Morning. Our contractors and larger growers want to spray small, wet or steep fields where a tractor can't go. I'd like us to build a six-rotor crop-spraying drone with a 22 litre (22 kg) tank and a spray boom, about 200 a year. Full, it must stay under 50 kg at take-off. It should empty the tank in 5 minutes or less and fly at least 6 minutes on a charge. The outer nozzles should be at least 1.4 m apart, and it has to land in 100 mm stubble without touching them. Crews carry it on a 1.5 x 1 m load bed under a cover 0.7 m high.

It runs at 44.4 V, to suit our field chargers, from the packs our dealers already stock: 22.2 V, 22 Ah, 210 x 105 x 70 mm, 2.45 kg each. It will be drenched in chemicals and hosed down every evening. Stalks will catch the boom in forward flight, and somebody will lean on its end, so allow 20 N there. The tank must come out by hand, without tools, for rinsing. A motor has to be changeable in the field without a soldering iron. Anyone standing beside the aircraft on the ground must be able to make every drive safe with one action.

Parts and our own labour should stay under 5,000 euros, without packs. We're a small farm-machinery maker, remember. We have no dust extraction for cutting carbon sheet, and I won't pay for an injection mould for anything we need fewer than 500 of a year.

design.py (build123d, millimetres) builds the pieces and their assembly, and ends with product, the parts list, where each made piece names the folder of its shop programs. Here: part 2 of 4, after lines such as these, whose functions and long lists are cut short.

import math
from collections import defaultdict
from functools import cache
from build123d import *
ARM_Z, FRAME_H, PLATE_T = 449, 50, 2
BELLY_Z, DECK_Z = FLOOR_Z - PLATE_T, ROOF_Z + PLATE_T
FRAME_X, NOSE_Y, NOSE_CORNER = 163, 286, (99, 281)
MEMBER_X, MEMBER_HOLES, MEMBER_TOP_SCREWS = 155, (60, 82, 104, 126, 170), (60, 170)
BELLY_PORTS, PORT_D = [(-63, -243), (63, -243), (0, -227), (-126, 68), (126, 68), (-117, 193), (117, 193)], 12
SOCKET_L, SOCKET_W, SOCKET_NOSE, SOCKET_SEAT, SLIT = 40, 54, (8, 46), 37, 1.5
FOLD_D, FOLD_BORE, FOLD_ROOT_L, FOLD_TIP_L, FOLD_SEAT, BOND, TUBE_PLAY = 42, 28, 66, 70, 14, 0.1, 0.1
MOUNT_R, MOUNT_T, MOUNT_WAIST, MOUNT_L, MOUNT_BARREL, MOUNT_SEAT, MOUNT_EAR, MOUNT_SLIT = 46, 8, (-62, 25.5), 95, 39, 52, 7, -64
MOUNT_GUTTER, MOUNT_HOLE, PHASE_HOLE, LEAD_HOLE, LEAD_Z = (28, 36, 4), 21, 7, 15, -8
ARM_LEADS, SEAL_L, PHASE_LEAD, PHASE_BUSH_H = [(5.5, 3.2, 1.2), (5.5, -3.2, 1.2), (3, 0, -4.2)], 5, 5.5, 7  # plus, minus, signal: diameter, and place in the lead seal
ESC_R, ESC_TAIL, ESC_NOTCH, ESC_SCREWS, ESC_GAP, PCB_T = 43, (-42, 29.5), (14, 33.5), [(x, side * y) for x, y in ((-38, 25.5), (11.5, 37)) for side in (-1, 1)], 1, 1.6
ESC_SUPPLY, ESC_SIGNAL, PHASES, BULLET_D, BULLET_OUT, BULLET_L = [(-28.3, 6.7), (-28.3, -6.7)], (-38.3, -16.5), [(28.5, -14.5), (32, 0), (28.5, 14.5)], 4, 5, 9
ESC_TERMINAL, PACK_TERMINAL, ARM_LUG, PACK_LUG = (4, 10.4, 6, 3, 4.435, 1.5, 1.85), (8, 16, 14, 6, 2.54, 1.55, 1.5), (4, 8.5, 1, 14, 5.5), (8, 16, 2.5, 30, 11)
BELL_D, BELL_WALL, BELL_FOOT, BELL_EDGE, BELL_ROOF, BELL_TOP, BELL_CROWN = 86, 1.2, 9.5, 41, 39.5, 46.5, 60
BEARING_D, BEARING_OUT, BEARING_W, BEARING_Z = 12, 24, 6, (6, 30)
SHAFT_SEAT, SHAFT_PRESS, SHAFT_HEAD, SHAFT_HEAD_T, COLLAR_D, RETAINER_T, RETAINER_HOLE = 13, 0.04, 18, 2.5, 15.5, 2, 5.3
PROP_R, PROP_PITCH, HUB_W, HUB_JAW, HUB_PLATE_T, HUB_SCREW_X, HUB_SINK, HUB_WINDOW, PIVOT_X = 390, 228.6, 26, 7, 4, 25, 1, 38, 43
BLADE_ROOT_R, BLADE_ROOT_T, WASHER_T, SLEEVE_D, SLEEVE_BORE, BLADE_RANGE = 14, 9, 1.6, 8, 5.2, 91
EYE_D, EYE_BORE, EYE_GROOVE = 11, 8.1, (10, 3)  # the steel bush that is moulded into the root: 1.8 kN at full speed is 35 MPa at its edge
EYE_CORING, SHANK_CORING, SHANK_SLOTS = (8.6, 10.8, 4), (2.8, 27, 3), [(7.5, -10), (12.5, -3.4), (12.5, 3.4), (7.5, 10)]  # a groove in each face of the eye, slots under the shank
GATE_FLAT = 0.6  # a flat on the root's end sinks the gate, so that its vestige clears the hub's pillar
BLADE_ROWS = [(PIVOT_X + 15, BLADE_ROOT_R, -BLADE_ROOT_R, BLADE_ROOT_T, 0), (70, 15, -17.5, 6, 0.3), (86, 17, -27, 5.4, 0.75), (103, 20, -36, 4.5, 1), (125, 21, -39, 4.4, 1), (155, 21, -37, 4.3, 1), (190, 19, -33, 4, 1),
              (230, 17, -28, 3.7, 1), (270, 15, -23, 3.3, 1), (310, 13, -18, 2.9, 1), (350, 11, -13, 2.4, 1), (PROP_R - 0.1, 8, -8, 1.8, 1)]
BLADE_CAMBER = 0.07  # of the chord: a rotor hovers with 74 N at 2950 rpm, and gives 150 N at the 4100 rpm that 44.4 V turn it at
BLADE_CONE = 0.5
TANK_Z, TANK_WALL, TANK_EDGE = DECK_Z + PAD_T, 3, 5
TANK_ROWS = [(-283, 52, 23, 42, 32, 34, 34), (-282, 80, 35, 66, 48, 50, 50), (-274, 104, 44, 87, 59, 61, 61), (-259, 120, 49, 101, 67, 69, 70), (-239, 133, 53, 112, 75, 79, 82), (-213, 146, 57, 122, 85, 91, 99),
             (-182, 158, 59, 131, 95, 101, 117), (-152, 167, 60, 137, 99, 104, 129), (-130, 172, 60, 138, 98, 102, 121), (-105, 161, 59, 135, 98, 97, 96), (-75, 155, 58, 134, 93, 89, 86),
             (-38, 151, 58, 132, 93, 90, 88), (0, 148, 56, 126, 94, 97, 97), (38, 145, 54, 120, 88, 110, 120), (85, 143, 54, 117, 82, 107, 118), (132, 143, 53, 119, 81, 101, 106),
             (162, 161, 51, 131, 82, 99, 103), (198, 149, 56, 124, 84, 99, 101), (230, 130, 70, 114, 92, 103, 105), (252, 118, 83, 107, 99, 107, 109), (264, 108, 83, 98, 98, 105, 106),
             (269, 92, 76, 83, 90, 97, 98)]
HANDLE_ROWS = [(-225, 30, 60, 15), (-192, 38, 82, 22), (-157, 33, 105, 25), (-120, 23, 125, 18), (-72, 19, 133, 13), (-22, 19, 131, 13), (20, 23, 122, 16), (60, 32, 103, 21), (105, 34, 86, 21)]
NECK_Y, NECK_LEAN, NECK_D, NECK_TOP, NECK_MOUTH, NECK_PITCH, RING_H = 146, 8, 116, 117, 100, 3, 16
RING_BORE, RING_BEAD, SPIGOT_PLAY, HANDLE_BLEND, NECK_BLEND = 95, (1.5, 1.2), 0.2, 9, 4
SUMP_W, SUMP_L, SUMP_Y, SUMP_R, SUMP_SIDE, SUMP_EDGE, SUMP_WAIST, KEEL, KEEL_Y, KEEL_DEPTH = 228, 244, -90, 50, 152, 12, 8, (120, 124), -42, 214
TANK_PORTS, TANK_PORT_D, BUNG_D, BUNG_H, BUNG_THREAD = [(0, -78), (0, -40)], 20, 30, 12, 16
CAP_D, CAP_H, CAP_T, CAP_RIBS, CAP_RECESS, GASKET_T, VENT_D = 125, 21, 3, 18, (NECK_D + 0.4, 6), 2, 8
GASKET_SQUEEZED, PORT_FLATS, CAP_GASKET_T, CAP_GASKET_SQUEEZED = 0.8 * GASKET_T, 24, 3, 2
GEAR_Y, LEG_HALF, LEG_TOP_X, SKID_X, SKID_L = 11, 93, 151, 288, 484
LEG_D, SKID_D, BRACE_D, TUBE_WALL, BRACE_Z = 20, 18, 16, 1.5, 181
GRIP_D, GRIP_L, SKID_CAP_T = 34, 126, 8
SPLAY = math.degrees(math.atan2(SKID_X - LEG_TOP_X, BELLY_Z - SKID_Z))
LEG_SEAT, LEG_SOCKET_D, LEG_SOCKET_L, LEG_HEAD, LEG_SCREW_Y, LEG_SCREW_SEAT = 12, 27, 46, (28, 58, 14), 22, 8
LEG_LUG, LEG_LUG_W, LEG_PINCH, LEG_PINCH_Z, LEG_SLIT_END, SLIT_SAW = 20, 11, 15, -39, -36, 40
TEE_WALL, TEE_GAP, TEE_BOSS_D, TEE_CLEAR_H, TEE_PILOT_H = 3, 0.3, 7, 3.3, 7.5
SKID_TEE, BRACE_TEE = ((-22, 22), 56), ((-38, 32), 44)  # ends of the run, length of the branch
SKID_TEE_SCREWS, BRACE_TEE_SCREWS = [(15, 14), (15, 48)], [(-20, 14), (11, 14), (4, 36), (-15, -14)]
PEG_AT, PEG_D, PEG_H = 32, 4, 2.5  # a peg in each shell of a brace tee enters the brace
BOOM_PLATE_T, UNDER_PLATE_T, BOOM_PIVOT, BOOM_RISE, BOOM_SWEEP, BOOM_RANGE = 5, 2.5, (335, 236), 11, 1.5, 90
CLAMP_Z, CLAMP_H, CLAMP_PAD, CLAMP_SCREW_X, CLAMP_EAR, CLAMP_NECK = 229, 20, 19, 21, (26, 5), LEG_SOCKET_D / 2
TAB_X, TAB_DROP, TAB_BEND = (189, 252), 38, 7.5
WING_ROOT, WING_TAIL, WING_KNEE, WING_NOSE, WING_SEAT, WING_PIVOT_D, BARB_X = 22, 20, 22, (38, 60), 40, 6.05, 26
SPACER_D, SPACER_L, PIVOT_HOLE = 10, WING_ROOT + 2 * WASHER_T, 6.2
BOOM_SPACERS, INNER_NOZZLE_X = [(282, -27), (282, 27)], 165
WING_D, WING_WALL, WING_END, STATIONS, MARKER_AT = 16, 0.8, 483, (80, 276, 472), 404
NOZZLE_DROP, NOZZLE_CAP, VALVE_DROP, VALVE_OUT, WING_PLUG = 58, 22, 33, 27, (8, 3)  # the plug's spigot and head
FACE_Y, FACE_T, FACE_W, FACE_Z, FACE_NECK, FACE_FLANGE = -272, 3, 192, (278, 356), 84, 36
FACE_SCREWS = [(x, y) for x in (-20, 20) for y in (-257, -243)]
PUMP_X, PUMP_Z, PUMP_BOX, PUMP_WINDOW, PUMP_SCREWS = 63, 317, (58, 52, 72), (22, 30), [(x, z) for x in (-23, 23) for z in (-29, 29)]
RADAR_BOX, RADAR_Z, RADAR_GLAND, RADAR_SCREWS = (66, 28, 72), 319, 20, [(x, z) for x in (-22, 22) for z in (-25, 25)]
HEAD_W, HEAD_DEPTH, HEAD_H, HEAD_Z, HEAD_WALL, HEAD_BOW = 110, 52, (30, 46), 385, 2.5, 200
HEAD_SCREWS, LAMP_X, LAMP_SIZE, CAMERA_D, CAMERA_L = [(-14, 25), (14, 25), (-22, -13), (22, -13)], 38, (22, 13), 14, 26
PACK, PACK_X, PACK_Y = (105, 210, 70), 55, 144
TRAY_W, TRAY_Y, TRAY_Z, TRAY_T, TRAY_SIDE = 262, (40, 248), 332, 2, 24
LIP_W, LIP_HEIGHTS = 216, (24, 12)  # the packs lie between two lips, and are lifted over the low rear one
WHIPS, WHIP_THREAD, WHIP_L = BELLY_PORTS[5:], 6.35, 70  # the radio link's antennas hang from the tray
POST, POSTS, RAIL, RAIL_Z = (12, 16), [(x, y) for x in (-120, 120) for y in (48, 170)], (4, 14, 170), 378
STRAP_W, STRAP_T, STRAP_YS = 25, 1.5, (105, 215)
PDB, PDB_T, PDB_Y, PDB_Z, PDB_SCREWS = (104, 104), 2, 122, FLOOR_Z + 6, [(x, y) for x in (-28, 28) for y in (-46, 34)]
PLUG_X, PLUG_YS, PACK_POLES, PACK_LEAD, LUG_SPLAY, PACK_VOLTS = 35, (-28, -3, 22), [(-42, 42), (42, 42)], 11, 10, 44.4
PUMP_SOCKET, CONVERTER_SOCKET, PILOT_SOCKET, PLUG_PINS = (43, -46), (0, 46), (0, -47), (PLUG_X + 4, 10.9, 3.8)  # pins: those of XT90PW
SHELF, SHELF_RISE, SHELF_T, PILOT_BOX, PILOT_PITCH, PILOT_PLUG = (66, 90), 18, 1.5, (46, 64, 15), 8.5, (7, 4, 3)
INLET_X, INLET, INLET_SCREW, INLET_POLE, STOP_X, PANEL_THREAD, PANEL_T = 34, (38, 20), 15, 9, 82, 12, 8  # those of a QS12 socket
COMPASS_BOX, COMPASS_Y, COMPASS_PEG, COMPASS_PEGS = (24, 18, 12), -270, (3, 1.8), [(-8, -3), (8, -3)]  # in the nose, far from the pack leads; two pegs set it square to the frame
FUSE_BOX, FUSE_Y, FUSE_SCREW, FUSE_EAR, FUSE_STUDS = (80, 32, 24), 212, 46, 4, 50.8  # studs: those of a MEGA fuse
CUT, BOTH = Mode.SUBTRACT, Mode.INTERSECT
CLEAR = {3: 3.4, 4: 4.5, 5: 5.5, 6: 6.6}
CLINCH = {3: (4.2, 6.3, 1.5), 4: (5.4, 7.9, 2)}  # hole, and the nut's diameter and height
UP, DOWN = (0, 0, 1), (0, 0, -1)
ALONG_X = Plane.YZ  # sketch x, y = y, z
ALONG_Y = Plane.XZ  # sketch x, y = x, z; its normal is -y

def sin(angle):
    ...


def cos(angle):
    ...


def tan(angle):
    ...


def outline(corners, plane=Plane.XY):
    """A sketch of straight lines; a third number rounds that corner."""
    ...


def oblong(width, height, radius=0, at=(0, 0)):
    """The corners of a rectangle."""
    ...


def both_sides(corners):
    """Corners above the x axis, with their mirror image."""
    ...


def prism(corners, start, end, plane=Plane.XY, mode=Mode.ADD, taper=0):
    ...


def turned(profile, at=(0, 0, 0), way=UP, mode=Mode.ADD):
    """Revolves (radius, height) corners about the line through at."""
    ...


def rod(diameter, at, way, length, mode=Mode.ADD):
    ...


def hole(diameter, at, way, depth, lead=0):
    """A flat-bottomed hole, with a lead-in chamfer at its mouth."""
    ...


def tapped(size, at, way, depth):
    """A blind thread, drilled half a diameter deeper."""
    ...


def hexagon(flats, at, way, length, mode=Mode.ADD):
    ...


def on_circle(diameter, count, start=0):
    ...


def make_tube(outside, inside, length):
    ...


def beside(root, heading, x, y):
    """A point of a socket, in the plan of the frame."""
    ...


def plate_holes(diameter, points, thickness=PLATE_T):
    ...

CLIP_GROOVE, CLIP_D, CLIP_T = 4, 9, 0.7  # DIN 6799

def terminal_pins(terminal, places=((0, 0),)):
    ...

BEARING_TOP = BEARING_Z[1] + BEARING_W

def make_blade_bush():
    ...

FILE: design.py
FOIL = [(0, 0), (0.08, 0.26), (0.3, 0.5), (0.5, 0.44), (0.75, 0.25), (1, 0)]  # along the chord: share of the thickness on each side of the mean line


def blade_lines(hand):
    """For each row: x from the pivot, the mean line as (y, z) from the leading edge, and the thickness."""
    for radius, lead, trail, thick, share in BLADE_ROWS:
        slope, camber = share * PROP_PITCH / (2 * math.pi * radius), share * BLADE_CAMBER * (lead - trail)
        rise = (radius - BLADE_ROWS[0][0]) * tan(BLADE_CONE)
        yield radius - PIVOT_X, [(hand * y, rise + y * slope + 4 * camber * t * (1 - t)) for t, _ in FOIL for y in [lead + (trail - lead) * t]], thick


def shank_slots(hand):
    """The room that is cored out under a blade's shank; its floor falls toward the tip and the trailing edge."""
    width, end, slope = SHANK_CORING
    with BuildPart() as slots:
        for start, y in SHANK_SLOTS:
            prism(oblong(end - start, width, width / 2 - 0.3, ((start + end) / 2, y)), -BLADE_ROOT_T / 2 - 1, BLADE_ROOT_T / 4, taper=1)
        split(bisect_by=Plane((end, 0, -0.4), z_dir=(tan(slope), -hand * tan(slope), 1)), keep=Keep.BOTTOM)
    return slots.part


def blade(hand):
    """hand: 1 for a rotor that turns anticlockwise. Blades are weighed, and fitted in pairs within 0.1 g."""
    (inner, outer, web), half = EYE_CORING, BLADE_ROOT_T / 2
    with BuildPart() as part:
        for k, (x, line, thick) in enumerate(blade_lines(hand)):
            land = (thick - 0.2, 4, 1.6)[k] if k < 3 else 0.8
            with BuildSketch(ALONG_X.offset(x)):
                with BuildLine():
                    back, face = ([(y, z + way * (land / 2 + (thick - land) * share)) for (y, z), (_, share) in zip(line, FOIL)] for way in (1, -1))
                    Spline(*back)
                    Line(back[-1], face[-1])
                    Spline(*face[::-1])
                    Line(face[0], back[0])
                make_face()
        loft(ruled=True)
        with BuildSketch(Plane.XY.offset(-half)):
            Circle(BLADE_ROOT_R)
            Rectangle(BLADE_ROWS[0][0] - PIVOT_X, 2 * BLADE_ROOT_R, align=(Align.MIN, Align.CENTER))
            Circle(EYE_GROOVE[0] / 2, mode=CUT)
            with Locations((-BLADE_ROOT_R, 0)):
                Rectangle(2 * GATE_FLAT, BLADE_ROOT_R, mode=CUT)
        extrude(amount=BLADE_ROOT_T)
        add(make_blade_bush(), mode=CUT)
        add(shank_slots(hand), mode=CUT)
        for way in (UP, DOWN):
            turned([(inner - 0.1, half), (inner, web / 2, 0.8), (outer, web / 2, 0.8), (outer + 0.1, half)], way=way, mode=CUT)
    return part.part


def make_blade_ccw():
    return blade(1)


def make_blade_cw():
    return blade(-1)


# ---------------------------------------------------------------- tank
NECK = Plane((0, NECK_Y, NECK_TOP), x_dir=(1, 0, 0), z_dir=(0, sin(NECK_LEAN), cos(NECK_LEAN)))  # the top of the neck, which leans aft


def tank_section(y, half, belt, shoulder_x, shoulder_z, deck, spine):
    side = [(half - 14, -6), (half - 6, -2), (half, 2), (half, 0.3 * belt + 5), (half - 1, 0.7 * belt), (half - 2, belt + 4), (shoulder_x, shoulder_z),
            (0.62 * shoulder_x, (shoulder_z + 2 * deck) / 3), (0.3 * shoulder_x, deck), (0.14 * shoulder_x, spine)]
    poles = [(x, y, z) for x, z in side + [(-x, z) for x, z in side[::-1]]]
    spans = len(poles) - 3
    return Wire([Edge.make_bspline(poles, [0, 0, 0, *range(spans + 1), spans, spans, spans], 3), Edge.make_line(poles[-1], poles[0])])


@cache
def tank_deck(wall):
    """The part above the frame: what lies under a skin that is lofted through rows, eased into each other."""
    eased = [[p + (q - p) * t for p, q in zip(a, b)] for a, b in zip(TANK_ROWS, TANK_ROWS[1:]) for t in (0.25, 0.75)]
    skin = Solid.make_loft([tank_section(*row) for row in (TANK_ROWS[0], *eased[1:-1], TANK_ROWS[-1])]).faces().sort_by(SortBy.AREA)[-1]
    if wall:
        skin = Solid.thicken(skin, -wall).faces().filter_by(GeomType.OFFSET).sort_by(SortBy.AREA)[-1]
    front, rear = TANK_ROWS[0][0] + wall + 0.5, TANK_ROWS[-1][0] - wall - 0.5
    block = Solid.make_box(4 * FRAME_X, rear - front, 2 * NECK_TOP, Plane((-2 * FRAME_X, front, wall)))
    block = block.fillet(TANK_EDGE - wall, block.edges().filter_by(Axis.X).group_by(Axis.Z)[0])
    return min(block.split(skin, Keep.ALL), key=lambda part: part.volume)


@cache
def tank_body(wall):
    """The tank's outside; with a wall, its inside, which takes 23.2 L."""
    ledge, slant = TANK_Z - BELLY_Z + PLATE_T + 0.3, 0.4 * wall
    # depth and inset of the sump: a flare under the deck, then in each side the waist whose ledge the keepers lie on
    levels = [(-8, -11), (3 - slant, 0), (ledge - 2 * SUMP_WAIST - slant, 0), (ledge - SUMP_WAIST - slant, SUMP_WAIST), (ledge - 1 + slant, SUMP_WAIST),
              (ledge + wall, SUMP_WAIST - 1 - wall + slant), (ledge + 0.7 + wall, 0), (SUMP_SIDE - slant, 0)]
    with BuildPart() as body:
        add(tank_deck(wall))
        for y, half, z, depth in HANDLE_ROWS:
            with BuildSketch(ALONG_Y.offset(-y)), Locations((0, z)):
                Ellipse(half - wall, depth - wall * (1 + 0.2 * (z < 125)))
        loft()
        fillet(body.edges(Select.NEW), HANDLE_BLEND + wall)
        turned([(0, -NECK_TOP / 2), (NECK_D / 2 - wall, -NECK_TOP / 2), (NECK_D / 2 - wall, -wall, TANK_EDGE - wall), (0, -wall)], NECK.origin, NECK.z_dir)
        fillet(body.edges(Select.NEW), NECK_BLEND + wall)
        sections = [outline(oblong(SUMP_W - 2 * (inset + wall), SUMP_L - 2 * (min(inset, 0) + wall), SUMP_R - min(inset, 0) - wall, (0, SUMP_Y)), Plane.XY.offset(-depth)) for depth, inset in levels]
        sections.append(outline(oblong(KEEL[0] - 2 * slant, KEEL[1] - 3 * slant, 20, (0, KEEL_Y - 0.7 * slant)), Plane.XY.offset(wall - KEEL_DEPTH)))
        loft(sections, ruled=True)
        fillet(body.edges().filter_by_position(Axis.Z, slant - SUMP_SIDE - 0.01, slant - SUMP_SIDE + 0.01), SUMP_EDGE - wall)
    return body.part


def make_tank():
    with BuildPart() as tank:
        add(tank_body(0))
        add(tank_body(TANK_WALL), mode=CUT)
        hole(NECK_MOUTH, NECK.offset(1).origin, -NECK.z_dir, 2 * TANK_WALL)
        for x, y in TANK_PORTS:
            hole(TANK_PORT_D, (x, y, -KEEL_DEPTH - 1), UP, 2 * TANK_WALL)
    return tank.part


def neck_ring_top():
    """From the narrow bead that presses the gasket, outward."""
    (width, height), r, bore = RING_BEAD, NECK_D / 2, RING_BORE / 2
    return [(bore + width, RING_H), (bore + width + height, RING_H - height), (r - 1.5, RING_H - height), (r, RING_H - height - 1.5)]


def make_neck_ring():
    r, bore, spigot = NECK_D / 2, RING_BORE / 2, (NECK_MOUTH - SPIGOT_PLAY) / 2
    with BuildPart() as ring:  # spin-welded on the neck, under the cap
        turned([(bore, -TANK_WALL), (spigot, -TANK_WALL), (spigot, 0), (r, 0), *neck_ring_top()[::-1], (bore, RING_H)])
    return ring.part


def make_bung():
    r, bore, spigot = BUNG_D / 2, BUNG_THREAD / 2, (TANK_PORT_D - SPIGOT_PLAY) / 2
    with BuildPart() as bung:  # spin-welded under the keel
        turned([(bore, -TANK_WALL), (spigot, -TANK_WALL), (spigot, 0), (r, 0), (r, BUNG_H - 1), (r - 1, BUNG_H), (bore, BUNG_H)])
    return bung.part


CAP_CROWN = [(CAP_D / 2 - 1.5, CAP_H), (CAP_D / 2, CAP_H - 1.5)]


def make_cap():
    r, skirt = NECK_D / 2, NECK_D / 2 + 2.8
    with BuildPart() as cap:  # z = 0 is its rim
        turned([(r, 0), (CAP_D / 2, 0), *CAP_CROWN[::-1], (0, CAP_H), (0, CAP_H - CAP_T), (r, CAP_H - CAP_T)])
        with BuildSketch(), PolarLocations(skirt + 5, CAP_RIBS):
            RectangleRounded(10, 10, 3.1)
        extrude(amount=CAP_H, mode=CUT)
        hole(CAP_RECESS[0], (0, 0, CAP_H - CAP_T), DOWN, CAP_RECESS[1])
        hole(VENT_D, (0, 0, CAP_H), DOWN, CAP_T)
    return cap.part


def make_cap_gasket():
    return make_tube(CAP_RECESS[0] + 0.4, RING_BORE - 6, CAP_GASKET_T)  # closed-cell EPDM sponge, which 60 N squeeze on the bead


def make_port_gasket():
    return make_tube(PORT_FLATS, BUNG_THREAD, GASKET_T)


# ---------------------------------------------------------------- landing gear
def leg_socket_top():
    """The face under the frame, in the socket's coordinates: z runs up the leg, +x points inboard."""
    return Plane((0, 0, 0), x_dir=(cos(SPLAY), 0, sin(SPLAY)), z_dir=(-sin(SPLAY), 0, cos(SPLAY)))


def split_collar(low, high):
    """A ring round a leg, with a lug toward +x."""
    with BuildSketch(Plane.XY.offset(low)) as sketch:
        Circle(LEG_SOCKET_D / 2)
        Rectangle(LEG_LUG, LEG_LUG_W, align=(Align.MIN, Align.CENTER))
        fillet([v for v in sketch.vertices() if 0 < v.X < LEG_LUG - 1 and abs(v.Y) > 1], 6.2)
    extrude(sketch.sketch, high - low)


def pinch(z):
    hole(CLEAR[3], (LEG_PINCH + 1, 0, z), (0, 1, 0), LEG_LUG)
    hole(6, (LEG_PINCH + 1, LEG_LUG_W / 2 - 1, z), (0, 1, 0), LEG_LUG)
    hole(3, (LEG_PINCH + 1, 0, z), (0, -1, 0), LEG_LUG)


def make_leg_socket():
    top = leg_socket_top()
    with BuildPart() as socket:
        split_collar(-LEG_SOCKET_L, -LEG_HEAD[2])
        prism(both_sides([(-LEG_HEAD[0] / 2, LEG_HEAD[1] / 2, 5), (LEG_LUG, LEG_HEAD[1] / 2, 12)]), -LEG_HEAD[2], 10)
        split(bisect_by=top, keep=Keep.BOTTOM)
        hole(LEG_D + TUBE_PLAY, (0, 0, -LEG_SOCKET_L), UP, LEG_SOCKET_L - LEG_SEAT, lead=0.5)
        prism(oblong(LEG_LUG, SLIT, at=(LEG_D / 2 - 1 + LEG_LUG / 2, 0)), -LEG_SOCKET_L, LEG_SLIT_END, mode=CUT)
        rod(SLIT_SAW, (LEG_D / 2 - 1 + SLIT_SAW / 2, -SLIT / 2, LEG_SLIT_END), (0, 1, 0), SLIT, CUT)
        pinch(LEG_PINCH_Z)
        for y in (-LEG_SCREW_Y, LEG_SCREW_Y):
            hole(CLEAR[5], top.from_local_coords((LEG_TOP_X - MEMBER_X, y, 0)), -top.z_dir, LEG_SCREW_SEAT)
            hole(10, top.from_local_coords((LEG_TOP_X - MEMBER_X, y, -LEG_SCREW_SEAT)), -top.z_dir, LEG_HEAD[2])
    return socket.part


def make_leg_clamp():
    (reach, thick), half = CLAMP_EAR, CLAMP_H / 2
    with BuildPart() as clamp:  # its two ears, toward -x, are screwed to the boom plate's tab from outside
        split_collar(-half, half)
        prism(both_sides([(-CLAMP_PAD, reach), (thick - CLAMP_PAD, reach), (thick - CLAMP_PAD, CLAMP_NECK, 3.2), (0, CLAMP_NECK)]), -half, half)
        hole(LEG_D + TUBE_PLAY, (0, 0, half), DOWN, CLAMP_H, lead=0.5)
        prism(oblong(LEG_LUG, SLIT, at=(LEG_LUG / 2, 0)), -CLAMP_H, CLAMP_H, mode=CUT)
        pinch(0)
        for y in (-CLAMP_SCREW_X, CLAMP_SCREW_X):
            hole(CLEAR[4], (-CLAMP_PAD, y, 0), (1, 0, 0), thick)
    return clamp.part


def tee_half(run_d, branch_d, ends, length, angle, clear, pilot, peg=False):
    """One shell of a tube tee: the run lies along x, the branch leaves it at angle, and the shell stands on the parting z = 0."""
    run, branch, way = run_d / 2, branch_d / 2, (cos(angle), sin(angle), 0)
    with BuildPart() as shell:
        turned([(0, ends[0] - 1), (run + TEE_WALL, ends[0] + 1), (run + TEE_WALL, ends[1] - 1), (0, ends[1] + 1)], way=(1, 0, 0))
        outer = branch + TEE_WALL
        turned([(0, -1), (min(outer, run + TEE_WALL) - 1.5, 0), (outer, run + 1), (outer, length - 16), (outer + 1, length - 14), (outer + 1, length - 1), (0, length + 1)], way=way)
        for points, height in ((clear, TEE_CLEAR_H), (pilot, TEE_PILOT_H + 1.5)):
            for x, y in points:
                turned([(0, 0), (TEE_BOSS_D / 2 + 0.3, 0), (TEE_BOSS_D / 2, height), (0, height)], (x, y, 0))
        for x, y in clear:
            turned([(0, 0), (1.6, 0), (1.6, TEE_CLEAR_H), (2.9, TEE_CLEAR_H), (3.2, 16), (0, 16)], (x, y, 0), mode=CUT)
        for x, y in pilot:
            turned([(0, 0), (1.25, 0), (1.15, TEE_PILOT_H), (0, TEE_PILOT_H)], (x, y, 0), mode=CUT)
        rod(run_d, (ends[0] - 2, 0, 0), (1, 0, 0), ends[1] - ends[0] + 4, CUT)
        turned([(0, run - 2), (min(branch, run) - 3, run - 1.5), (branch, run + 0.5), (branch, length + 2), (0, length + 2)], way=way, mode=CUT)
        if peg:
            turned([(0, branch - PEG_H), (PEG_D / 2 - 0.5, branch - PEG_H), (PEG_D / 2 - 0.05, branch - PEG_H + 0.5), (PEG_D / 2, branch + 1), (0, branch + 1)], Vector(way) * PEG_AT)
        split(bisect_by=Plane.XY.offset(TEE_GAP), keep=Keep.TOP)
    return shell.part


def make_skid_tee():
    return tee_half(SKID_D, LEG_D, *SKID_TEE, 90, SKID_TEE_SCREWS, [(-x, y) for x, y in SKID_TEE_SCREWS])


def make_brace_tee():
    return tee_half(LEG_D, BRACE_D, *BRACE_TEE, 90 + SPLAY, BRACE_TEE_SCREWS, [], peg=True)


def make_brace_tee_back():
    return tee_half(LEG_D, BRACE_D, *BRACE_TEE, -90 - SPLAY, [], [(x, -y) for x, y in BRACE_TEE_SCREWS], peg=True)


BRACE_HALF = LEG_TOP_X + (BELLY_Z - BRACE_Z) * tan(SPLAY)  # to a leg's axis
BRACE_L = 2 * round(BRACE_HALF - 14)


def make_brace():
    with BuildPart() as brace:
        rod(BRACE_D, (-BRACE_L / 2, 0, 0), (1, 0, 0), BRACE_L)
        hole(BRACE_D - 2 * TUBE_WALL, (-BRACE_L / 2, 0, 0), (1, 0, 0), BRACE_L)
        for side in (-1, 1):
            hole(PEG_D + 0.1, (side * (BRACE_HALF - PEG_AT), -BRACE_D, 0), (0, 1, 0), 2 * BRACE_D)
    return brace.part


def make_skid_sleeve():
    return make_tube(GRIP_D, SKID_D, GRIP_L)


def make_skid_cap():
    r, stem = GRIP_D / 2 - 0.5, SKID_D / 2 - TUBE_WALL - BOND
    with BuildPart() as cap:  # z = 0 is the skid's end
        turned([(r, 0), (r - 0.2, SKID_CAP_T, 4), (0, SKID_CAP_T), (0, SKID_CAP_T - 2), (stem - 2.2, SKID_CAP_T - 2), (stem - 1.8, -8), (stem - 0.6, -8), (stem - 0.1, -6),
                (stem, 0), (stem + 0.8, 0), (stem + 1, SKID_CAP_T - 2), (r - 2.2, SKID_CAP_T - 2, 2), (r - 2, 0)])
    return cap.part


# ---------------------------------------------------------------- boom
CLAMP_X = LEG_TOP_X + (BELLY_Z - CLAMP_Z) * tan(SPLAY)
BOOM_UNDER_Z = BOOM_PIVOT[1] + SPACER_L / 2  # underside of the upper plate
TAB_Y = LEG_HALF - CLAMP_PAD
STOP_REACH = (WING_ROOT + SPACER_D) / 2
BOOM_STOP = beside((BOOM_PIVOT[0], 0), -BOOM_SWEEP, -STOP_REACH, STOP_REACH)  # the wing meets this spacer at both ends of its swing
BOOM_HOLES = BOOM_SPACERS + [BOOM_STOP, (BOOM_STOP[0], -BOOM_STOP[1])]
TAB_HOLES = [beside((CLAMP_X, CLAMP_Z - BOOM_UNDER_Z), SPLAY, way * CLAMP_SCREW_X, 0) for way in (-1, 1)]
TAB_TAPER = [(CLAMP_X + 8, BOOM_PLATE_T - TAB_DROP), (TAB_X[1], -TAB_BEND - 2)]
BOOM_TIP = [(274, 42, 8), (322, 25, 12), (BOOM_PIVOT[0] + 15, 9, 10)]


def bent_section(width, leg, thickness, radius, way=1):
    """Half of a sheet, width across, with its edge folded to a leg; way: 1 up from the underside, -1 down from the top."""
    low = 0 if way > 0 else thickness
    corners = [(0, 0), (width, 0, radius + thickness), (width, leg), (width - thickness, leg), (width - thickness, thickness, radius), (0, thickness)]
    return [(c[0], low + way * c[1], *c[2:]) for c in corners]


def boom_plate_flat():
    """The level part of the upper plate: outline and windows."""
    edge = TAB_Y - BOOM_PLATE_T - TAB_BEND
    plan = both_sides([(INNER_NOZZLE_X - 13, 8, 8), (TAB_X[0], edge - 6), (TAB_X[0], edge), (TAB_X[1], edge), (TAB_X[1], edge - 2), *BOOM_TIP])
    windows = [both_sides([(174, 0, 3), (214, 44, 3)]), oblong(11, 54, 3, (234, 0)), both_sides([(290, 16, 3), (310, 4, 2)])]
    return plan, windows


def make_boom_plate():
    plan, windows = boom_plate_flat()
    tab = bent_section(TAB_Y, TAB_DROP, BOOM_PLATE_T, TAB_BEND, -1)
    with BuildPart() as plate:
        prism(plan, 0, BOOM_PLATE_T)
        for side in (-1, 1):
            prism([(side * c[0], *c[1:]) for c in tab], *TAB_X, ALONG_X)
        prism([TAB_TAPER[0], TAB_TAPER[1], (TAB_X[1], BOOM_PLATE_T - TAB_DROP)], -TAB_Y, TAB_Y, ALONG_Y, CUT)
        for window in windows:
            prism(window, 0, BOOM_PLATE_T, mode=CUT)
        plate_holes(CLEAR[5], BOOM_HOLES + [(INNER_NOZZLE_X, 0)], BOOM_PLATE_T)
        plate_holes(PIVOT_HOLE, [(BOOM_PIVOT[0], 0)], BOOM_PLATE_T)
        for x, z in TAB_HOLES:
            hole(4, (x, TAB_Y, z), (0, -1, 0), 2 * TAB_Y)
    return plate.part


def make_boom_under_plate():
    with BuildPart() as plate:
        prism(both_sides(BOOM_TIP), 0, UNDER_PLATE_T)
        prism(boom_plate_flat()[1][-1], 0, UNDER_PLATE_T, mode=CUT)
        plate_holes(CLEAR[5], BOOM_HOLES, UNDER_PLATE_T)
        plate_holes(PIVOT_HOLE, [(BOOM_PIVOT[0], 0)], UNDER_PLATE_T)
    return plate.part

def make_boom_spacer():
    return make_tube(SPACER_D, SLEEVE_BORE, SPACER_L)


WING_WAY = (cos(BOOM_RISE), 0, sin(BOOM_RISE))


def on_wing(along, above=0):
    """(x, z) of a point of the rising wing, from its pivot."""
    return along * cos(BOOM_RISE) - above * sin(BOOM_RISE), along * sin(BOOM_RISE) + above * cos(BOOM_RISE)


def make_wing_root():
    half, (start, end) = WING_ROOT / 2, WING_NOSE
    mouth = Vector(WING_WAY) * end
    with BuildPart() as root:
        prism([(-WING_TAIL, -half, 2), ((start + half * sin(BOOM_RISE)) / cos(BOOM_RISE), -half), on_wing(start, half), on_wing(start - 6, half), (WING_KNEE, half, 8), (-WING_TAIL, half, 2)], -half, half, ALONG_Y)
        rod(WING_ROOT - 1, Vector(WING_WAY) * start, WING_WAY, end - start)
        hole(WING_D + BOND, mouth, -Vector(WING_WAY), end - WING_SEAT, lead=0.5)
        hole(8, mouth, -Vector(WING_WAY), end - BARB_X + 3)
        tapped(8, (BARB_X, 0, -half), UP, 11)
        hole(WING_PIVOT_D, (0, 0, half), DOWN, WING_ROOT)
    return root.part


def make_wing_tube():
    with BuildPart() as tube:  # it carries the liquid to its three nozzles; x = 0 is the pivot
        rod(WING_D, (WING_SEAT, 0, 0), (1, 0, 0), WING_END - WING_SEAT)
        hole(WING_D - 2 * WING_WALL, (WING_SEAT, 0, 0), (1, 0, 0), WING_END - WING_SEAT)
        for x in STATIONS:
            hole(4, (x, 0, 0), DOWN, WING_D)
    return tube.part


def wing_plug_profile():
    """From the spigot's end; z = 0 is the tube's end."""
    (length, head), spigot, r = WING_PLUG, WING_D / 2 - WING_WALL - BOND, WING_D / 2
    return [(spigot - 0.5, -length), (spigot, 0.5 - length), (spigot, 0), (r, 0), (r, head)]


def make_wing_plug():
    profile = wing_plug_profile()
    with BuildPart() as plug:
        turned([(0, profile[0][1]), *profile, (0, profile[-1][1])])
    return plug.part


# ---------------------------------------------------------------- nose and battery bay
def face_plan():
    """The upright part of the pump plate, as (x, z)."""
    low, high, top = *FACE_Z, BELLY_Z - 2 * FACE_T
    right = [(FACE_W / 2, low, 5), (FACE_W / 2, high, 5), (FACE_NECK / 2, high, 5), (FACE_NECK / 2, top)]
    return right + [(-c[0], *c[1:]) for c in right[::-1]]


FACE_HOLES = ([(side * PUMP_X + x, PUMP_Z + z, CLEAR[4]) for side in (-1, 1) for x, z in PUMP_SCREWS] + [(x, RADAR_Z + z, CLEAR[3]) for x, z in RADAR_SCREWS]
              + [(x, HEAD_Z + z, CLEAR[3]) for x, z in HEAD_SCREWS] + [(0, HEAD_Z, PORT_D), (0, RADAR_Z + RADAR_GLAND, PORT_D)])


def make_pump_plate():
    with BuildPart() as plate:  # z as in the aircraft
        prism(face_plan(), -FACE_Y, -FACE_Y - FACE_T, ALONG_Y)
        flange = bent_section(FACE_FLANGE, 3 * FACE_T, FACE_T, FACE_T, -1)
        prism([(FACE_Y + FACE_FLANGE - c[0], BELLY_Z - FACE_T + c[1], *c[2:]) for c in flange], -FACE_NECK / 2, FACE_NECK / 2, ALONG_X)
        for side in (-1, 1):
            prism(oblong(*PUMP_WINDOW, 3, (side * PUMP_X, PUMP_Z)), -FACE_Y, -FACE_Y - FACE_T, ALONG_Y, CUT)
        for x, z, diameter in FACE_HOLES:
            hole(diameter, (x, FACE_Y, z), (0, 1, 0), FACE_T)
        for x, y in FACE_SCREWS:
            hole(CLEAR[4], (x, y, BELLY_Z), DOWN, FACE_T)
    return plate.part


def head_body(wall):
    """Arched above and below, and bowed in front; y = 0 is its back."""
    x, end, crown = HEAD_W / 2 - wall, HEAD_H[0] / 2 - wall, HEAD_H[1] / 2 - wall
    with BuildPart() as body:
        with BuildSketch(ALONG_Y.offset(wall)) as front:
            with BuildLine():
                for way in (-1, 1):
                    ThreePointArc((way * x, way * end), (0, way * crown), (-way * x, way * end))
                    Line((way * x, -end), (way * x, end))
            make_face()
            fillet(front.vertices(), 7 - wall)
        extrude(amount=HEAD_DEPTH)
        rod(2 * (HEAD_BOW - wall), (0, HEAD_BOW - HEAD_DEPTH, -crown - 1), UP, 2 * crown + 2, BOTH)
    return body.part


def lamp_plane(side):
    turn = math.degrees(math.asin(LAMP_X / HEAD_BOW)) * side
    return Plane((side * LAMP_X, HEAD_BOW - HEAD_DEPTH - HEAD_BOW * cos(turn), 0), x_dir=(cos(turn), sin(turn), 0), z_dir=(sin(turn), -cos(turn), 0))


def make_camera_housing():
    with BuildPart() as head:
        add(head_body(0))
        add(head_body(HEAD_WALL), mode=CUT)
        for x, z in HEAD_SCREWS:
            turned([(0, 0), (5.5, 0), (5.5, 22, 3), (0, 22)] if z > 0 else [(0, 0), (3.5, 0), (3.5, 12), (0, 12)], (x, 0, z), (0, -1, 0))
            hole(2.3, (x, 0, z), (0, -1, 0), 10)
        prism(oblong(30, 20, 4), 0, HEAD_WALL, ALONG_Y, CUT)
        rod(CAMERA_D + 5, (0, -HEAD_DEPTH - 1, 0), (0, 1, 0), 10)
        hole(CAMERA_D + 0.1, (0, -HEAD_DEPTH - 1, 0), (0, 1, 0), 12, lead=0.5)
        for side in (-1, 1):
            prism(oblong(LAMP_SIZE[0] + 4, LAMP_SIZE[1] + 4, 2), -8, -0.6, lamp_plane(side))
            prism(oblong(LAMP_SIZE[0] + 0.2, LAMP_SIZE[1] + 0.2, 1), -5, 1, lamp_plane(side), CUT)
            prism(oblong(10, 6, 1), -9, 0, lamp_plane(side), CUT)
    return head.part


STRAP_X = PACK_X + (PACK[0] + STRAP_T) / 2
TRAY_WINDOWS = ([oblong(70, 60, 10, (side * PACK_X, 160)) for side in (-1, 1)]
                + [oblong(width, STRAP_W + 3, 1.5, (x, y)) for y in STRAP_YS for x, width in ((-STRAP_X, 4), (0, 9), (STRAP_X, 4))])


def make_battery_tray():
    side = bent_section(TRAY_W / 2, TRAY_SIDE, TRAY_T, TRAY_T)
    with BuildPart() as tray:
        prism(side[1:-1] + [(-c[0], *c[1:]) for c in side[-2:0:-1]], -TRAY_Y[0], -TRAY_Y[1], ALONG_Y)
        for way, end, height in zip((-1, 1), TRAY_Y, LIP_HEIGHTS):
            lip = bent_section(3 * TRAY_T, height, TRAY_T, TRAY_T)
            prism([(end + way * (c[0] - TRAY_T), *c[1:]) for c in lip], -LIP_W / 2, LIP_W / 2, ALONG_X)
        for window in TRAY_WINDOWS:
            prism(window, 0, TRAY_T, mode=CUT)
        plate_holes(CLEAR[4], POSTS, TRAY_T)
        plate_holes(CLEAR[6], WHIPS, TRAY_T)
    return tray.part


POST_L = BELLY_Z - TRAY_Z - TRAY_T
RAIL_ON_POST = RAIL_Z - TRAY_Z - TRAY_T


def make_tray_post():
    with BuildPart() as post:
        prism(oblong(*POST), 0, POST_L)
        tapped(4, (0, 0, 0), UP, 10)
        tapped(4, (0, 0, POST_L), DOWN, 10)
        hole(4, (POST[0] / 2, 0, RAIL_ON_POST), (-1, 0, 0), POST[0])
    return post.part


RAIL_HOLES = (-(POSTS[1][1] - POSTS[0][1]) / 2, (POSTS[1][1] - POSTS[0][1]) / 2)


def make_tray_rail():
    with BuildPart() as rail:
        prism(oblong(RAIL[0], RAIL[1], at=(RAIL[0] / 2, 0)), RAIL_HOLES[0] - 8, RAIL_HOLES[1] + 8, ALONG_Y)
        for y in RAIL_HOLES:
            hole(CLEAR[4], (0, y, 0), (1, 0, 0), RAIL[0])
    return rail.part


def plug_pole(side, y, sign):
    """Where an arm's socket has the pole that is marked plus (sign 1) or minus (-1) on it; the left sockets are the right ones turned round."""
    return side * PLUG_PINS[0], y - side * sign * PLUG_PINS[1] / 2


def make_power_board():
    with BuildPart() as board:
        prism(oblong(*PDB, 4), 0, PDB_T)
        plate_holes(3.2, PDB_SCREWS, PDB_T)
        plate_holes(PACK_TERMINAL[-1], terminal_pins(PACK_TERMINAL, PACK_POLES), PDB_T)
        plate_holes(PLUG_PINS[2], [plug_pole(side, y, sign) for side in (-1, 1) for y in PLUG_YS for sign in (-1, 1)], PDB_T)
    return board.part


SHELF_Y = (PDB_SCREWS[0][1] + PDB_SCREWS[1][1]) / 2


def make_shelf():
    with BuildPart() as shelf:  # carries the flight controller
        prism(oblong(*SHELF, 5, (0, SHELF_Y)), 0, SHELF_T)
        plate_holes(CLEAR[3], PDB_SCREWS, SHELF_T)
    return shelf.part


# ---------------------------------------------------------------- standard parts
def make_screw(standard, size, length):
    r, key = size / 2, {"ISO4762": {3: 2.5, 4: 3, 5: 4, 6: 5}}.get(standard, {3: 2, 4: 2.5, 5: 3, 6: 4, 8: 5}).get(size)
    if standard == "ISO4762":
        rim, top = {3: 5.5, 4: 7, 5: 8.5, 6: 10}[size] / 2, size
        head = [(r, 0), (rim, 0), (rim, 0.9 * top), (0.9 * rim, top)]
    elif standard == "ISO7380":
        rim, top = {3: 5.7, 4: 7.6, 5: 9.5, 6: 10.5, 8: 14}[size] / 2, 0.55 * size
        head = [(r, 0), (rim, 0), (rim, 0.15 * top), (0.8 * rim, 0.62 * top), (0.42 * rim, top)]
    elif standard == "ISO10642":
        top, head = 0, [(r, -0.62 * size), (1.12 * size, 0)]
    else:
        top, head = 2.4, [(r, 0), (2.75, 0), (2.75, 1.4), (1.8, 2.4)]
    tip = [(0.1 * size, -length), (r, 0.8 * size - length)] if standard == "TAPPING" else [(0.38 * size, -length), (r, 0.12 * size - length)]
    with BuildPart() as screw:
        turned([(0, -length), *tip, *head, (0, top)])
        if key:
            hexagon(key, (0, 0, top), DOWN, 0.4 * size, CUT)
        else:
            prism(oblong(2.8, 0.7), top, top - 1.3, mode=CUT)
            prism(oblong(0.7, 2.8), top, top - 1.3, mode=CUT)
    return screw.part


def make_nut(size, flats, height, collar=0):
    with BuildPart() as nut:
        hexagon(flats, (0, 0, 0), UP, height)
        if collar:
            turned([(0, height), (0.47 * flats, height), (0.4 * flats, collar), (0, collar)])
        hole(size, (0, 0, 0), UP, 2 * size)
    return nut.part


def make_clinch_nut(size):
    shank, body, height = CLINCH[size]
    with BuildPart() as nut:
        turned([(size / 2, -0.9), (shank / 2, -0.9), (shank / 2, 0), (body / 2, 0), (body / 2, height), (size / 2, height)])
    return nut.part


def make_set_screw(size, length):
    r = size / 2
    with BuildPart() as screw:
        turned([(0, -length), (0.7 * r, -length), (r, 0.3 * r - length), (r, -0.2 * r), (0.8 * r, 0), (0, 0)])
        hexagon(r, (0, 0, 0), DOWN, 0.6 * size, CUT)
    return screw.part


def make_thumb_screw():
    with BuildPart() as screw:
        turned([(0, -6), (1.5, -6), (2, -5.5), (2, 0), (7.6, 0), (8, 0.4), (8, 3.1), (7.6, 3.5), (0, 3.5)])
    return screw.part


def make_e_clip():
    with BuildPart() as clip:
        add(make_tube(CLIP_D, CLIP_GROOVE, CLIP_T))
        prism(both_sides([(0, 1.5), (5, 2.2)]), 0, CLIP_T, mode=CUT)
    return clip.part


def make_grommet(opening, wall, bore):
    """z = 0 is one face of the wall."""
    r, lip = opening / 2, opening / 2 + 1
    return make_round((bore / 2, -1.2), (lip, -1.2), (lip, 0), (r, 0), (r, wall), (lip, wall), (lip, wall + 1.2), (bore / 2, wall + 1.2))


def make_rod(diameter, length, way=UP):
    with BuildPart() as part:
        rod(diameter, (0, 0, 0), way, length)
    return part.part


def make_block(width, depth, height, radius=2):
    """A sealed unit, standing on z = 0."""
    with BuildPart() as unit:
        prism(oblong(width, depth, radius), 0, height)
        chamfer(unit.edges().group_by(Axis.Z)[-1], min(1, height / 4))
    return unit.part


def make_round(*profile):
    with BuildPart() as part:
        turned(list(profile))
    return part.part


# ---------------------------------------------------------------- bought units
FEED_HOSE, SPRAY_HOSE, HOSE_SEAT = 12, 8, 12
PUMP_AXIS, PUMP_INLET_Z, PUMP_OUTLET_Z, PUMP_PORT_Y = 24, -25, -8, 64


def push_in(hose, mouth, way, length):
    """A push-in socket with its collet and O-ring; way points out of its mouth."""
    r = hose / 2
    turned([(0, -length), (r + 2.5, -length), (r + 2.5, -3), (r + 1.2, -3), (r + 1.2, -1.5), (r + 2.3, -1.5), (r + 2.3, 0), (0, 0)], mouth, way)
    hole(hose + 0.1, mouth, -Vector(way), HOSE_SEAT)


def make_pump_case():
    width, depth, height = PUMP_BOX
    with BuildPart() as case:  # origin in the middle of its mounting face
        prism(oblong(width, height, 4), 0, -depth, ALONG_Y)
        turned([(0, 0), (23, 0), (23, 3), (21, 3), (21, 35), (20, 36), (0, 36)], (0, PUMP_AXIS, height / 2))
        rod(42, (-width / 2 - 4, depth / 2, 4), (1, 0, 0), width + 8)  # diaphragm heads
        for y, z in on_circle(30, 4, 45):
            rod(7, (-width / 2 - 7, depth / 2 + y, 4 + z), (1, 0, 0), width + 14)
        prism(oblong(32, 34, 3), 0, -42, ALONG_Y, CUT)
        hole(8.1, (0, PUMP_AXIS, -24), UP, 60)
        hole(34.6, (0, PUMP_AXIS, height / 2), UP, 30)
        for hose, z in ((FEED_HOSE, PUMP_INLET_Z), (SPRAY_HOSE, PUMP_OUTLET_Z)):
            push_in(hose, (0, PUMP_PORT_Y, z), (0, 1, 0), PUMP_PORT_Y - depth)
            hole(5, (0, PUMP_PORT_Y, z), (0, -1, 0), HOSE_SEAT + 5)
        for x, z in PUMP_SCREWS:
            hole(4, (x, 0, z), (0, 1, 0), 10)
    return case.part


def make_pump_crank():
    with BuildPart() as crank:
        rod(8, (0, 0, -23.9), UP, 62)
        rod(34, (0, 0, PUMP_BOX[2] / 2 + 0.1), UP, 29.8)
        rod(24, (2, 0, -7), UP, 14)
        for z in (-15, 9):
            rod(20, (-2, 0, z), UP, 6)
    return crank.part


def make_radar():
    width, depth, height = RADAR_BOX
    with BuildPart() as radar:  # y = 0 is its back
        prism(oblong(width, height, 8), 0, depth, ALONG_Y)
        fillet(radar.edges().group_by(Axis.Y)[0], 3)
        rod(PORT_D - 1, (0, 0, RADAR_GLAND), (0, 1, 0), 7)
        for x, z in RADAR_SCREWS:
            hole(3, (x, 0, z), (0, -1, 0), 8)
    return radar.part


def nozzle_body():
    """Below the clamp: the stem, the anti-drip valve's branch toward +x, and the threads for both caps."""
    turned([(0, -9), (6.5, -9), (6.5, -20), (9.5, -23), (9.5, -50), (10.5, -50), (10.5, -NOZZLE_DROP), (7, -NOZZLE_DROP), (7, -NOZZLE_DROP - 8), (0, -NOZZLE_DROP - 8)])
    turned([(0, 0), (9, 0), (9, 13), (11.5, 15), (11.5, VALVE_OUT), (6, VALVE_OUT), (6, VALVE_OUT + 7), (0, VALVE_OUT + 7)], (0, 0, -VALVE_DROP), (1, 0, 0))
    hole(4, (0, 0, 0), DOWN, NOZZLE_DROP + 8)


def make_nozzle_body():
    with BuildPart() as body:  # its hinged clamp, and the O-ring round the tube's hole, are drawn as one ring
        rod(26, (-10, 0, 0), (1, 0, 0), 20)
        prism(oblong(14, 40, 3), -4, 4)
        for y in (-16, 16):
            rod(6, (0, y, 4), UP, 3)
        nozzle_body()
        rod(WING_D, (-10, 0, 0), (1, 0, 0), 20, CUT)
    return body.part


INNER_NOZZLE_TOP, INNER_PORT, INNER_THREAD = 18, 24, 12


def make_inner_nozzle_body():
    with BuildPart() as body:
        rod(16, (0, 0, -10), UP, INNER_NOZZLE_TOP + 10)
        for side in (-1, 1):
            push_in(SPRAY_HOSE, (side * INNER_PORT, 0, 0), (side, 0, 0), INNER_PORT)
        nozzle_body()
        hole(5, (-INNER_PORT, 0, 0), (1, 0, 0), 2 * INNER_PORT)
        hole(5, (0, 0, INNER_NOZZLE_TOP), DOWN, INNER_THREAD)
    return body.part


def make_nozzle_cap():
    with BuildPart() as cap:  # with its flat-fan tip
        turned([(7, 0), (11, 0), (11, -9), (9, -14), (8, -NOZZLE_CAP, 2), (0.6, -NOZZLE_CAP), (2, -9), (7, -9)])
        with BuildSketch(), PolarLocations(11, 4, 45):
            Rectangle(3, 3)
        extrude(amount=-9)
    return cap.part


def make_valve_cap():
    with BuildPart() as cap:
        turned([(6, 0), (9, 0), (8.5, 18, 3), (0, 18), (0, 8), (6, 8)])
        with BuildSketch(), PolarLocations(9, 8):
            Rectangle(1.6, 2)
        extrude(amount=11)
    return cap.part


ELBOW_DROP, ELBOW_OUT, ELBOW_THREAD = 20, 20, 10


def make_elbow():
    with BuildPart() as elbow:  # it swivels as the wing folds, and is drawn fixed
        rod(8, (0, 0, 0), UP, ELBOW_THREAD)
        hexagon(11, (0, 0, 0), DOWN, 6)
        rod(10, (0, 0, 0), DOWN, ELBOW_DROP + 5)
        push_in(SPRAY_HOSE, (-ELBOW_OUT, 0, -ELBOW_DROP), (-1, 0, 0), ELBOW_OUT - 1)
        hole(4.5, (0, 0, ELBOW_THREAD), DOWN, ELBOW_THREAD + ELBOW_DROP + 2.5)
        hole(4, (0, 0, -ELBOW_DROP), (-1, 0, 0), ELBOW_OUT)
    return elbow.part


MARKER_W, TIES, TIE_W, TIE_T, TIE_DROP = 18, (-15, 15), 3.6, 1, 11


def make_marker_lamp():
    with BuildPart() as lamp:
        prism(oblong(64, MARKER_W, 7), -WING_D / 2, -19)
        for x in TIES:
            prism(oblong(TIE_W + 1, 20, at=(x, 0)), -TIE_DROP, -TIE_DROP - TIE_T - 0.5, mode=CUT)
    return lamp.part


def make_cable_tie():
    with BuildPart() as tie:
        for grow, mode in ((TIE_T, Mode.ADD), (0, CUT)):
            r, half, low = WING_D / 2 + grow, MARKER_W / 2 + grow, -TIE_DROP - grow
            with BuildSketch(ALONG_X):
                with BuildLine():
                    Polyline((-r, 0), (-half, -WING_D / 2), (-half, low), (half, low), (half, -WING_D / 2), (r, 0))
                    ThreePointArc((r, 0), (0, r), (-r, 0))
                make_face()
            extrude(amount=TIE_W / 2, both=True, mode=mode)
    return tie.part


def make_marker_lens():
    with BuildPart() as lens:
        prism(oblong(63, MARKER_W - 1, 7), -19, -26)
        fillet(lens.edges().group_by(Axis.Z)[0], 4)
    return lens.part


OUTLET_DROP, OUTLET_PORTS, PORT_THREAD = 16, (9.5, -30), 17
SENSOR_SOCKETS, SENSOR_THREAD, SENSOR_PLUG_L = [(-19, 0, -16), (6, 0, -13)], 6, 22  # M8 sockets: the flow meter's to the left, the level sensor's to the right


def make_outlet():
    with BuildPart() as outlet:  # strainer, flow meter and a socket for each pump
        rod(BUNG_THREAD, (0, 0, 0), UP, PORT_THREAD)
        rod(BUNG_THREAD - 3, (0, 0, 0), UP, 40)
        hexagon(PORT_FLATS, (0, 0, 0), DOWN, 6)
        prism(oblong(38, 34, 2, (0, -1)), -6, -OUTLET_DROP - 10)
        rod(8, SENSOR_SOCKETS[0], (-1, 0, 0), SENSOR_THREAD)
        for side in (-1, 1):
            mouth = (side * OUTLET_PORTS[0], OUTLET_PORTS[1], -OUTLET_DROP)
            push_in(FEED_HOSE, mouth, (0, -1, 0), HOSE_SEAT + 2)
            hole(7, mouth, (0, 1, 0), -OUTLET_PORTS[1])
        hole(9, (0, 0, 38), DOWN, 38 + OUTLET_DROP)
        hole(6, (-12, 0, -OUTLET_DROP), (1, 0, 0), 24)
        for z in (20, 27, 34):
            hole(5, (-8, 0, z), (1, 0, 0), 16)
    return outlet.part


def make_level_sensor():
    with BuildPart() as sensor:
        rod(BUNG_THREAD, (0, 0, 0), UP, PORT_THREAD)
        rod(10, (0, 0, 0), UP, 55)
        hexagon(PORT_FLATS, (0, 0, 0), DOWN, 7)
        prism(oblong(12, 12, 2), 0, -18)
        rod(8, SENSOR_SOCKETS[1], (1, 0, 0), SENSOR_THREAD)
    return sensor.part


def make_sensor_plug():
    return make_round((4, 0), (5, 0), (5, 8), (4.5, 8), (4.5, SENSOR_PLUG_L - 5), (2.5, SENSOR_PLUG_L), (0, SENSOR_PLUG_L), (0, SENSOR_THREAD + 0.5), (4, SENSOR_THREAD + 0.5))


def make_vent():
    with BuildPart() as vent:
        turned([(0, 0), (VENT_D / 2 + 0.15, 0), (VENT_D / 2 + 0.15, CAP_T), (VENT_D / 2 + 1, CAP_T), (VENT_D / 2 - 1, 6), (0, 6)], way=DOWN)  # its lip springs out under the cap
        prism(oblong(24, 10, 4), 0, 5)
        hole(2, (0, 0, -6), UP, 9)
        hole(2, (-12, 0, 2.5), (1, 0, 0), 24)
    return vent.part


def make_pack():
    with BuildPart() as pack:
        prism(oblong(*PACK[:2]), 0, PACK[2])
        fillet(pack.edges(), 5)
        prism(oblong(50, 8, 2, (0, PACK[1] / 2 + 2)), 14, 22)  # grip
    return pack.part


def make_strap():
    with BuildPart() as strap:
        for grow, mode in ((STRAP_T, Mode.ADD), (0, CUT)):
            x, low, high = PACK[0] / 2 + grow, -TRAY_T - grow, PACK[2] + grow
            prism([(-x, low, 1 + grow), (x, low, 1 + grow), (x, high, 5 + grow), (-x, high, 5 + grow)], -STRAP_W / 2, STRAP_W / 2, ALONG_Y, mode)
    return strap.part


INLET_IN, PACK_PLUG_OUT, PLUG_L = 24, 34, 28


def plug_nose(grip):
    """One corner is cut, as the key."""
    x, y = INLET[0] / 2 - 2 + grip, INLET[1] / 2 - 2 + grip
    return [(-x, -y, 2), (x - 3, -y), (x, 3 - y), (x, y, 2), (-x, y, 2)]


def make_inlet():
    with BuildPart() as inlet:  # z = 0 is the panel
        prism(oblong(INLET[0] + 4, 2 * INLET_SCREW + 10, 4), 0, 2)
        prism(oblong(INLET[0] - 0.4, INLET[1] - 0.4, 3), 0, -INLET_IN)
        prism(plug_nose(0), 2, -14, mode=CUT)
        plate_holes(3.2, [(0, -INLET_SCREW), (0, INLET_SCREW)], 2)
    return inlet.part


def make_pack_plug():
    with BuildPart() as plug:
        prism(plug_nose(0.02), 2, -14)
        prism(oblong(*INLET, 4), 2, PACK_PLUG_OUT)
    return plug.part


def make_fuse_holder():
    with BuildPart() as holder:
        add(make_block(*FUSE_BOX, 4))
        prism(oblong(2 * FUSE_SCREW + 10, 14, 5), 0, FUSE_EAR)
        plate_holes(CLEAR[4], [(-FUSE_SCREW, 0), (FUSE_SCREW, 0)], FUSE_EAR)
    return holder.part


def make_thermal_pad():
    with BuildPart() as pad:  # it sticks to the board, which squeezes it to ESC_GAP
        prism(oblong(44, 44, 3, (1.5, 0)), -ESC_GAP, 1.25 - ESC_GAP)
    return pad.part


def make_terminal(terminal):
    size, side, height, _, _, pin, _ = terminal
    with BuildPart() as block:  # z = 0 is the board's face; its square pins, whose corners bite into the plating where they are pressed in, are drawn round
        prism(oblong(side, side), 0, height)
        extrude([Face(Wire.make_circle(pin / 2, Plane((x, y, 0)))) for x, y in terminal_pins(terminal)], 2.4, dir=DOWN)
        hole(size, (0, 0, height), DOWN, height - 0.3)
    return block.part


def make_lug(lug, side):
    """Its barrel lies toward +x, above the palm (side 1) or below it (-1)."""
    stud, width, thick, length, barrel = lug
    with BuildPart() as ring:
        with BuildSketch():
            Circle(width / 2)
            Rectangle(0.7 * length, 0.6 * barrel, align=(Align.MIN, Align.CENTER))
            Circle(stud / 2 + 0.2, mode=CUT)
        extrude(amount=thick)
        rod(barrel, (0.52 * length, 0, lug_axis(lug, side)), (1, 0, 0), 0.48 * length)
    return ring.part


def lug_axis(lug, side):
    return lug[2] / 2 + side * (lug[4] - lug[2] - 0.2) / 2


def make_lead_seal():
    with BuildPart() as seal:  # x runs along the arm
        rod(LEAD_HOLE + 1, (0, 0, 0), (1, 0, 0), SEAL_L)
        for diameter, y, z in ARM_LEADS:
            hole(diameter, (0, y, z), (1, 0, 0), SEAL_L)
    return seal.part


def make_phase_plug():
    r, cup, tip = BULLET_D / 2 + 0.01, PHASE_LEAD / 2 + 0.05, -ESC_GAP - BULLET_L + 1
    return make_round((0, tip), (r - 0.6, tip), (r, tip + 1), (r, -ESC_GAP), (cup, -ESC_GAP), (cup, PHASE_BUSH_H - 3), (0, PHASE_BUSH_H - 3))


def make_flight_controller():
    (width, depth, height), (wide, high, out) = PILOT_BOX, PILOT_PLUG
    with BuildPart() as pilot:  # with a keyed plug in each of its sockets
        add(make_block(*PILOT_BOX, 4))
        for k in range(-3, 3):
            prism(oblong(wide, high, at=(k * PILOT_PITCH, height / 2)), -width / 2 - out, width / 2 + out, ALONG_X)
        for k in range(-2, 3):
            prism(oblong(wide, high, at=(k * PILOT_PITCH, height / 2)), -depth / 2 - out, (depth / 2 + out) * (k == 0), ALONG_Y)
    return pilot.part


def make_compass():
    r, length = COMPASS_PEG[0] / 2, COMPASS_PEG[1]
    with BuildPart() as compass:
        add(make_block(*COMPASS_BOX))
        for x, y in COMPASS_PEGS:
            turned([(0, 0), (r, 0), (r, length - 0.5), (r - 0.5, length), (0, length)], (x, y, 0), DOWN)
    return compass.part


def make_whip():
    r = WHIP_THREAD / 2
    with BuildPart() as whip:  # z = 0 is the underside of the tray
        turned([(0, 9), (r, 9), (r, 0), (4.5, 0), (4.5, -22), (3.2, -WHIP_L, 2), (0, -WHIP_L)])
        hexagon(10, (0, 0, 0), DOWN, 3)
    return whip.part


# ---------------------------------------------------------------- where the copies go, and in which order
places, bodies, joins, joints, stops, springs, drives, cables, order = defaultdict(list), defaultdict(list, frame=[]), [], [], [], [], [], [], []
WORLD = Location()


def at(frame, x, y, z):
    return [round(v, 3) for v in (frame * Pos(x, y, z)).position]


def toward(frame, way):
    return [round(v, 5) for v in ((frame * Pos(*way)).position - frame.position).normalized()]


def facing(point, way):
    return Plane(point, z_dir=way).location


def fit(name, place, body="frame"):
    """Places one copy, and gives its name."""
    places[name].append(place)
    bodies[body].append(f"{name}-{len(places[name])}")
    return bodies[body][-1]


def put(copies, way=None, travel=30, frame=WORLD):
    copies = [copies] if isinstance(copies, str) else list(copies)
    return {"put": copies, "from": toward(frame, way), "travel": travel} if way else {"put": copies}


def fasten(name, points, way, frame=WORLD, body="frame"):
    """Screws, nuts or washers at these points of a frame, all from one side."""
    return put([fit(name, frame * facing(point, way), body) for point in points], way, 45, frame)


def group(name, *steps):
    order.append({"group": name, "steps": list(steps)})
    return "@" + name


def level(points, z):
    return [(x, y, z) for x, y in points]


def hinge(name, on, frame, point, way, **words):
    joints.append({"name": name, "type": "hinge", "on": on, "moves": words.pop("moves", name), "at": at(frame, *point), "axis": toward(frame, way), **words})


def cable(diameter, finish, *points):
    """Each point: body, frame, place and heading."""
    cables.append({"d": diameter, "finish": finish, "through": [[body, at(frame, *place), toward(frame, way)] for body, frame, place, way in points]})


def in_frame(side, *points):
    """Points of the frame's right side, or their mirror image."""
    return [("frame", WORLD, (side * p[0], p[1], p[2]), (side * w[0], w[1], w[2])) for p, w in points]


OUT, IN, AFT, FORE = (1, 0, 0), (-1, 0, 0), (0, 1, 0), (0, -1, 0)


def arm_lug(k):
    """The ring lug on the speed controller's plus (k = 0) or minus, aimed at its hole in the lead seal."""
    x, y = ESC_SUPPLY[k]
    return Plane((x, y, -ESC_GAP - PCB_T - ESC_TERMINAL[2]), x_dir=(SEAL_L - MOUNT_SEAT - x, ARM_LEADS[k][1] - y, 0), z_dir=DOWN).location


def lay_motor(name, motor, spin):
    """The motor of one arm; gives its group."""
    arm, rotor, hub = f"{name} arm", f"{name} rotor", motor * Rot(0, 0, 90)
    base, core, winding = (fit(piece, motor, arm) for piece in ("Motor base", "Stator core", "Stator winding"))
    bell, magnets, shaft = (fit(piece, hub, rotor) for piece in ("Bell", "Magnet ring", "Motor shaft"))
    lower, upper = ([fit("Bearing outer ring", motor * Pos(0, 0, z), arm), fit("Bearing inner ring", motor * Pos(0, 0, z), rotor)] for z in BEARING_Z)
    spacers = [fit(piece, motor * Pos(0, 0, BEARING_Z[0] + BEARING_W), body) for piece, body in (("Bearing spacer", arm), ("Inner spacer", rotor))]
    collar = fit("Shaft collar", motor * Pos(0, 0, BEARING_TOP), rotor)
    retainer_z = BEARING_Z[0] - RETAINER_T
    joins.extend([[core, base, "glue"], [magnets, bell, "glue"], [shaft, bell, "press"], *([ring, seat, "press"] for pair in (lower, upper) for ring, seat in zip(pair, (base, shaft)))])
    lock = fasten("Button screw M5x8", [(0, 0, retainer_z)], DOWN, motor, rotor)
    joins.append([*lock["put"], shaft, "glue"])  # thread locker
    hinge(rotor, arm, motor, (0, 0, BELL_TOP), (0, 0, spin))
    drives.append({"joint": rotor, "by": [core, magnets], "rated": 3.4, "peak": 7.6, "speed": 4440 * 6})
    bell_group = group(f"{name} bell", put(bell), put(magnets, DOWN, 40), put(shaft, UP, 50), put(collar, DOWN, 40))
    return group(f"{name} motor", put(base), put(upper, DOWN, 40), put(spacers, DOWN, 40), put(lower, DOWN, 20), put([core, winding], UP, 40), put(bell_group, UP, 50),
                 put(fit("Retainer", motor * Pos(0, 0, retainer_z), rotor), DOWN, 10), lock)
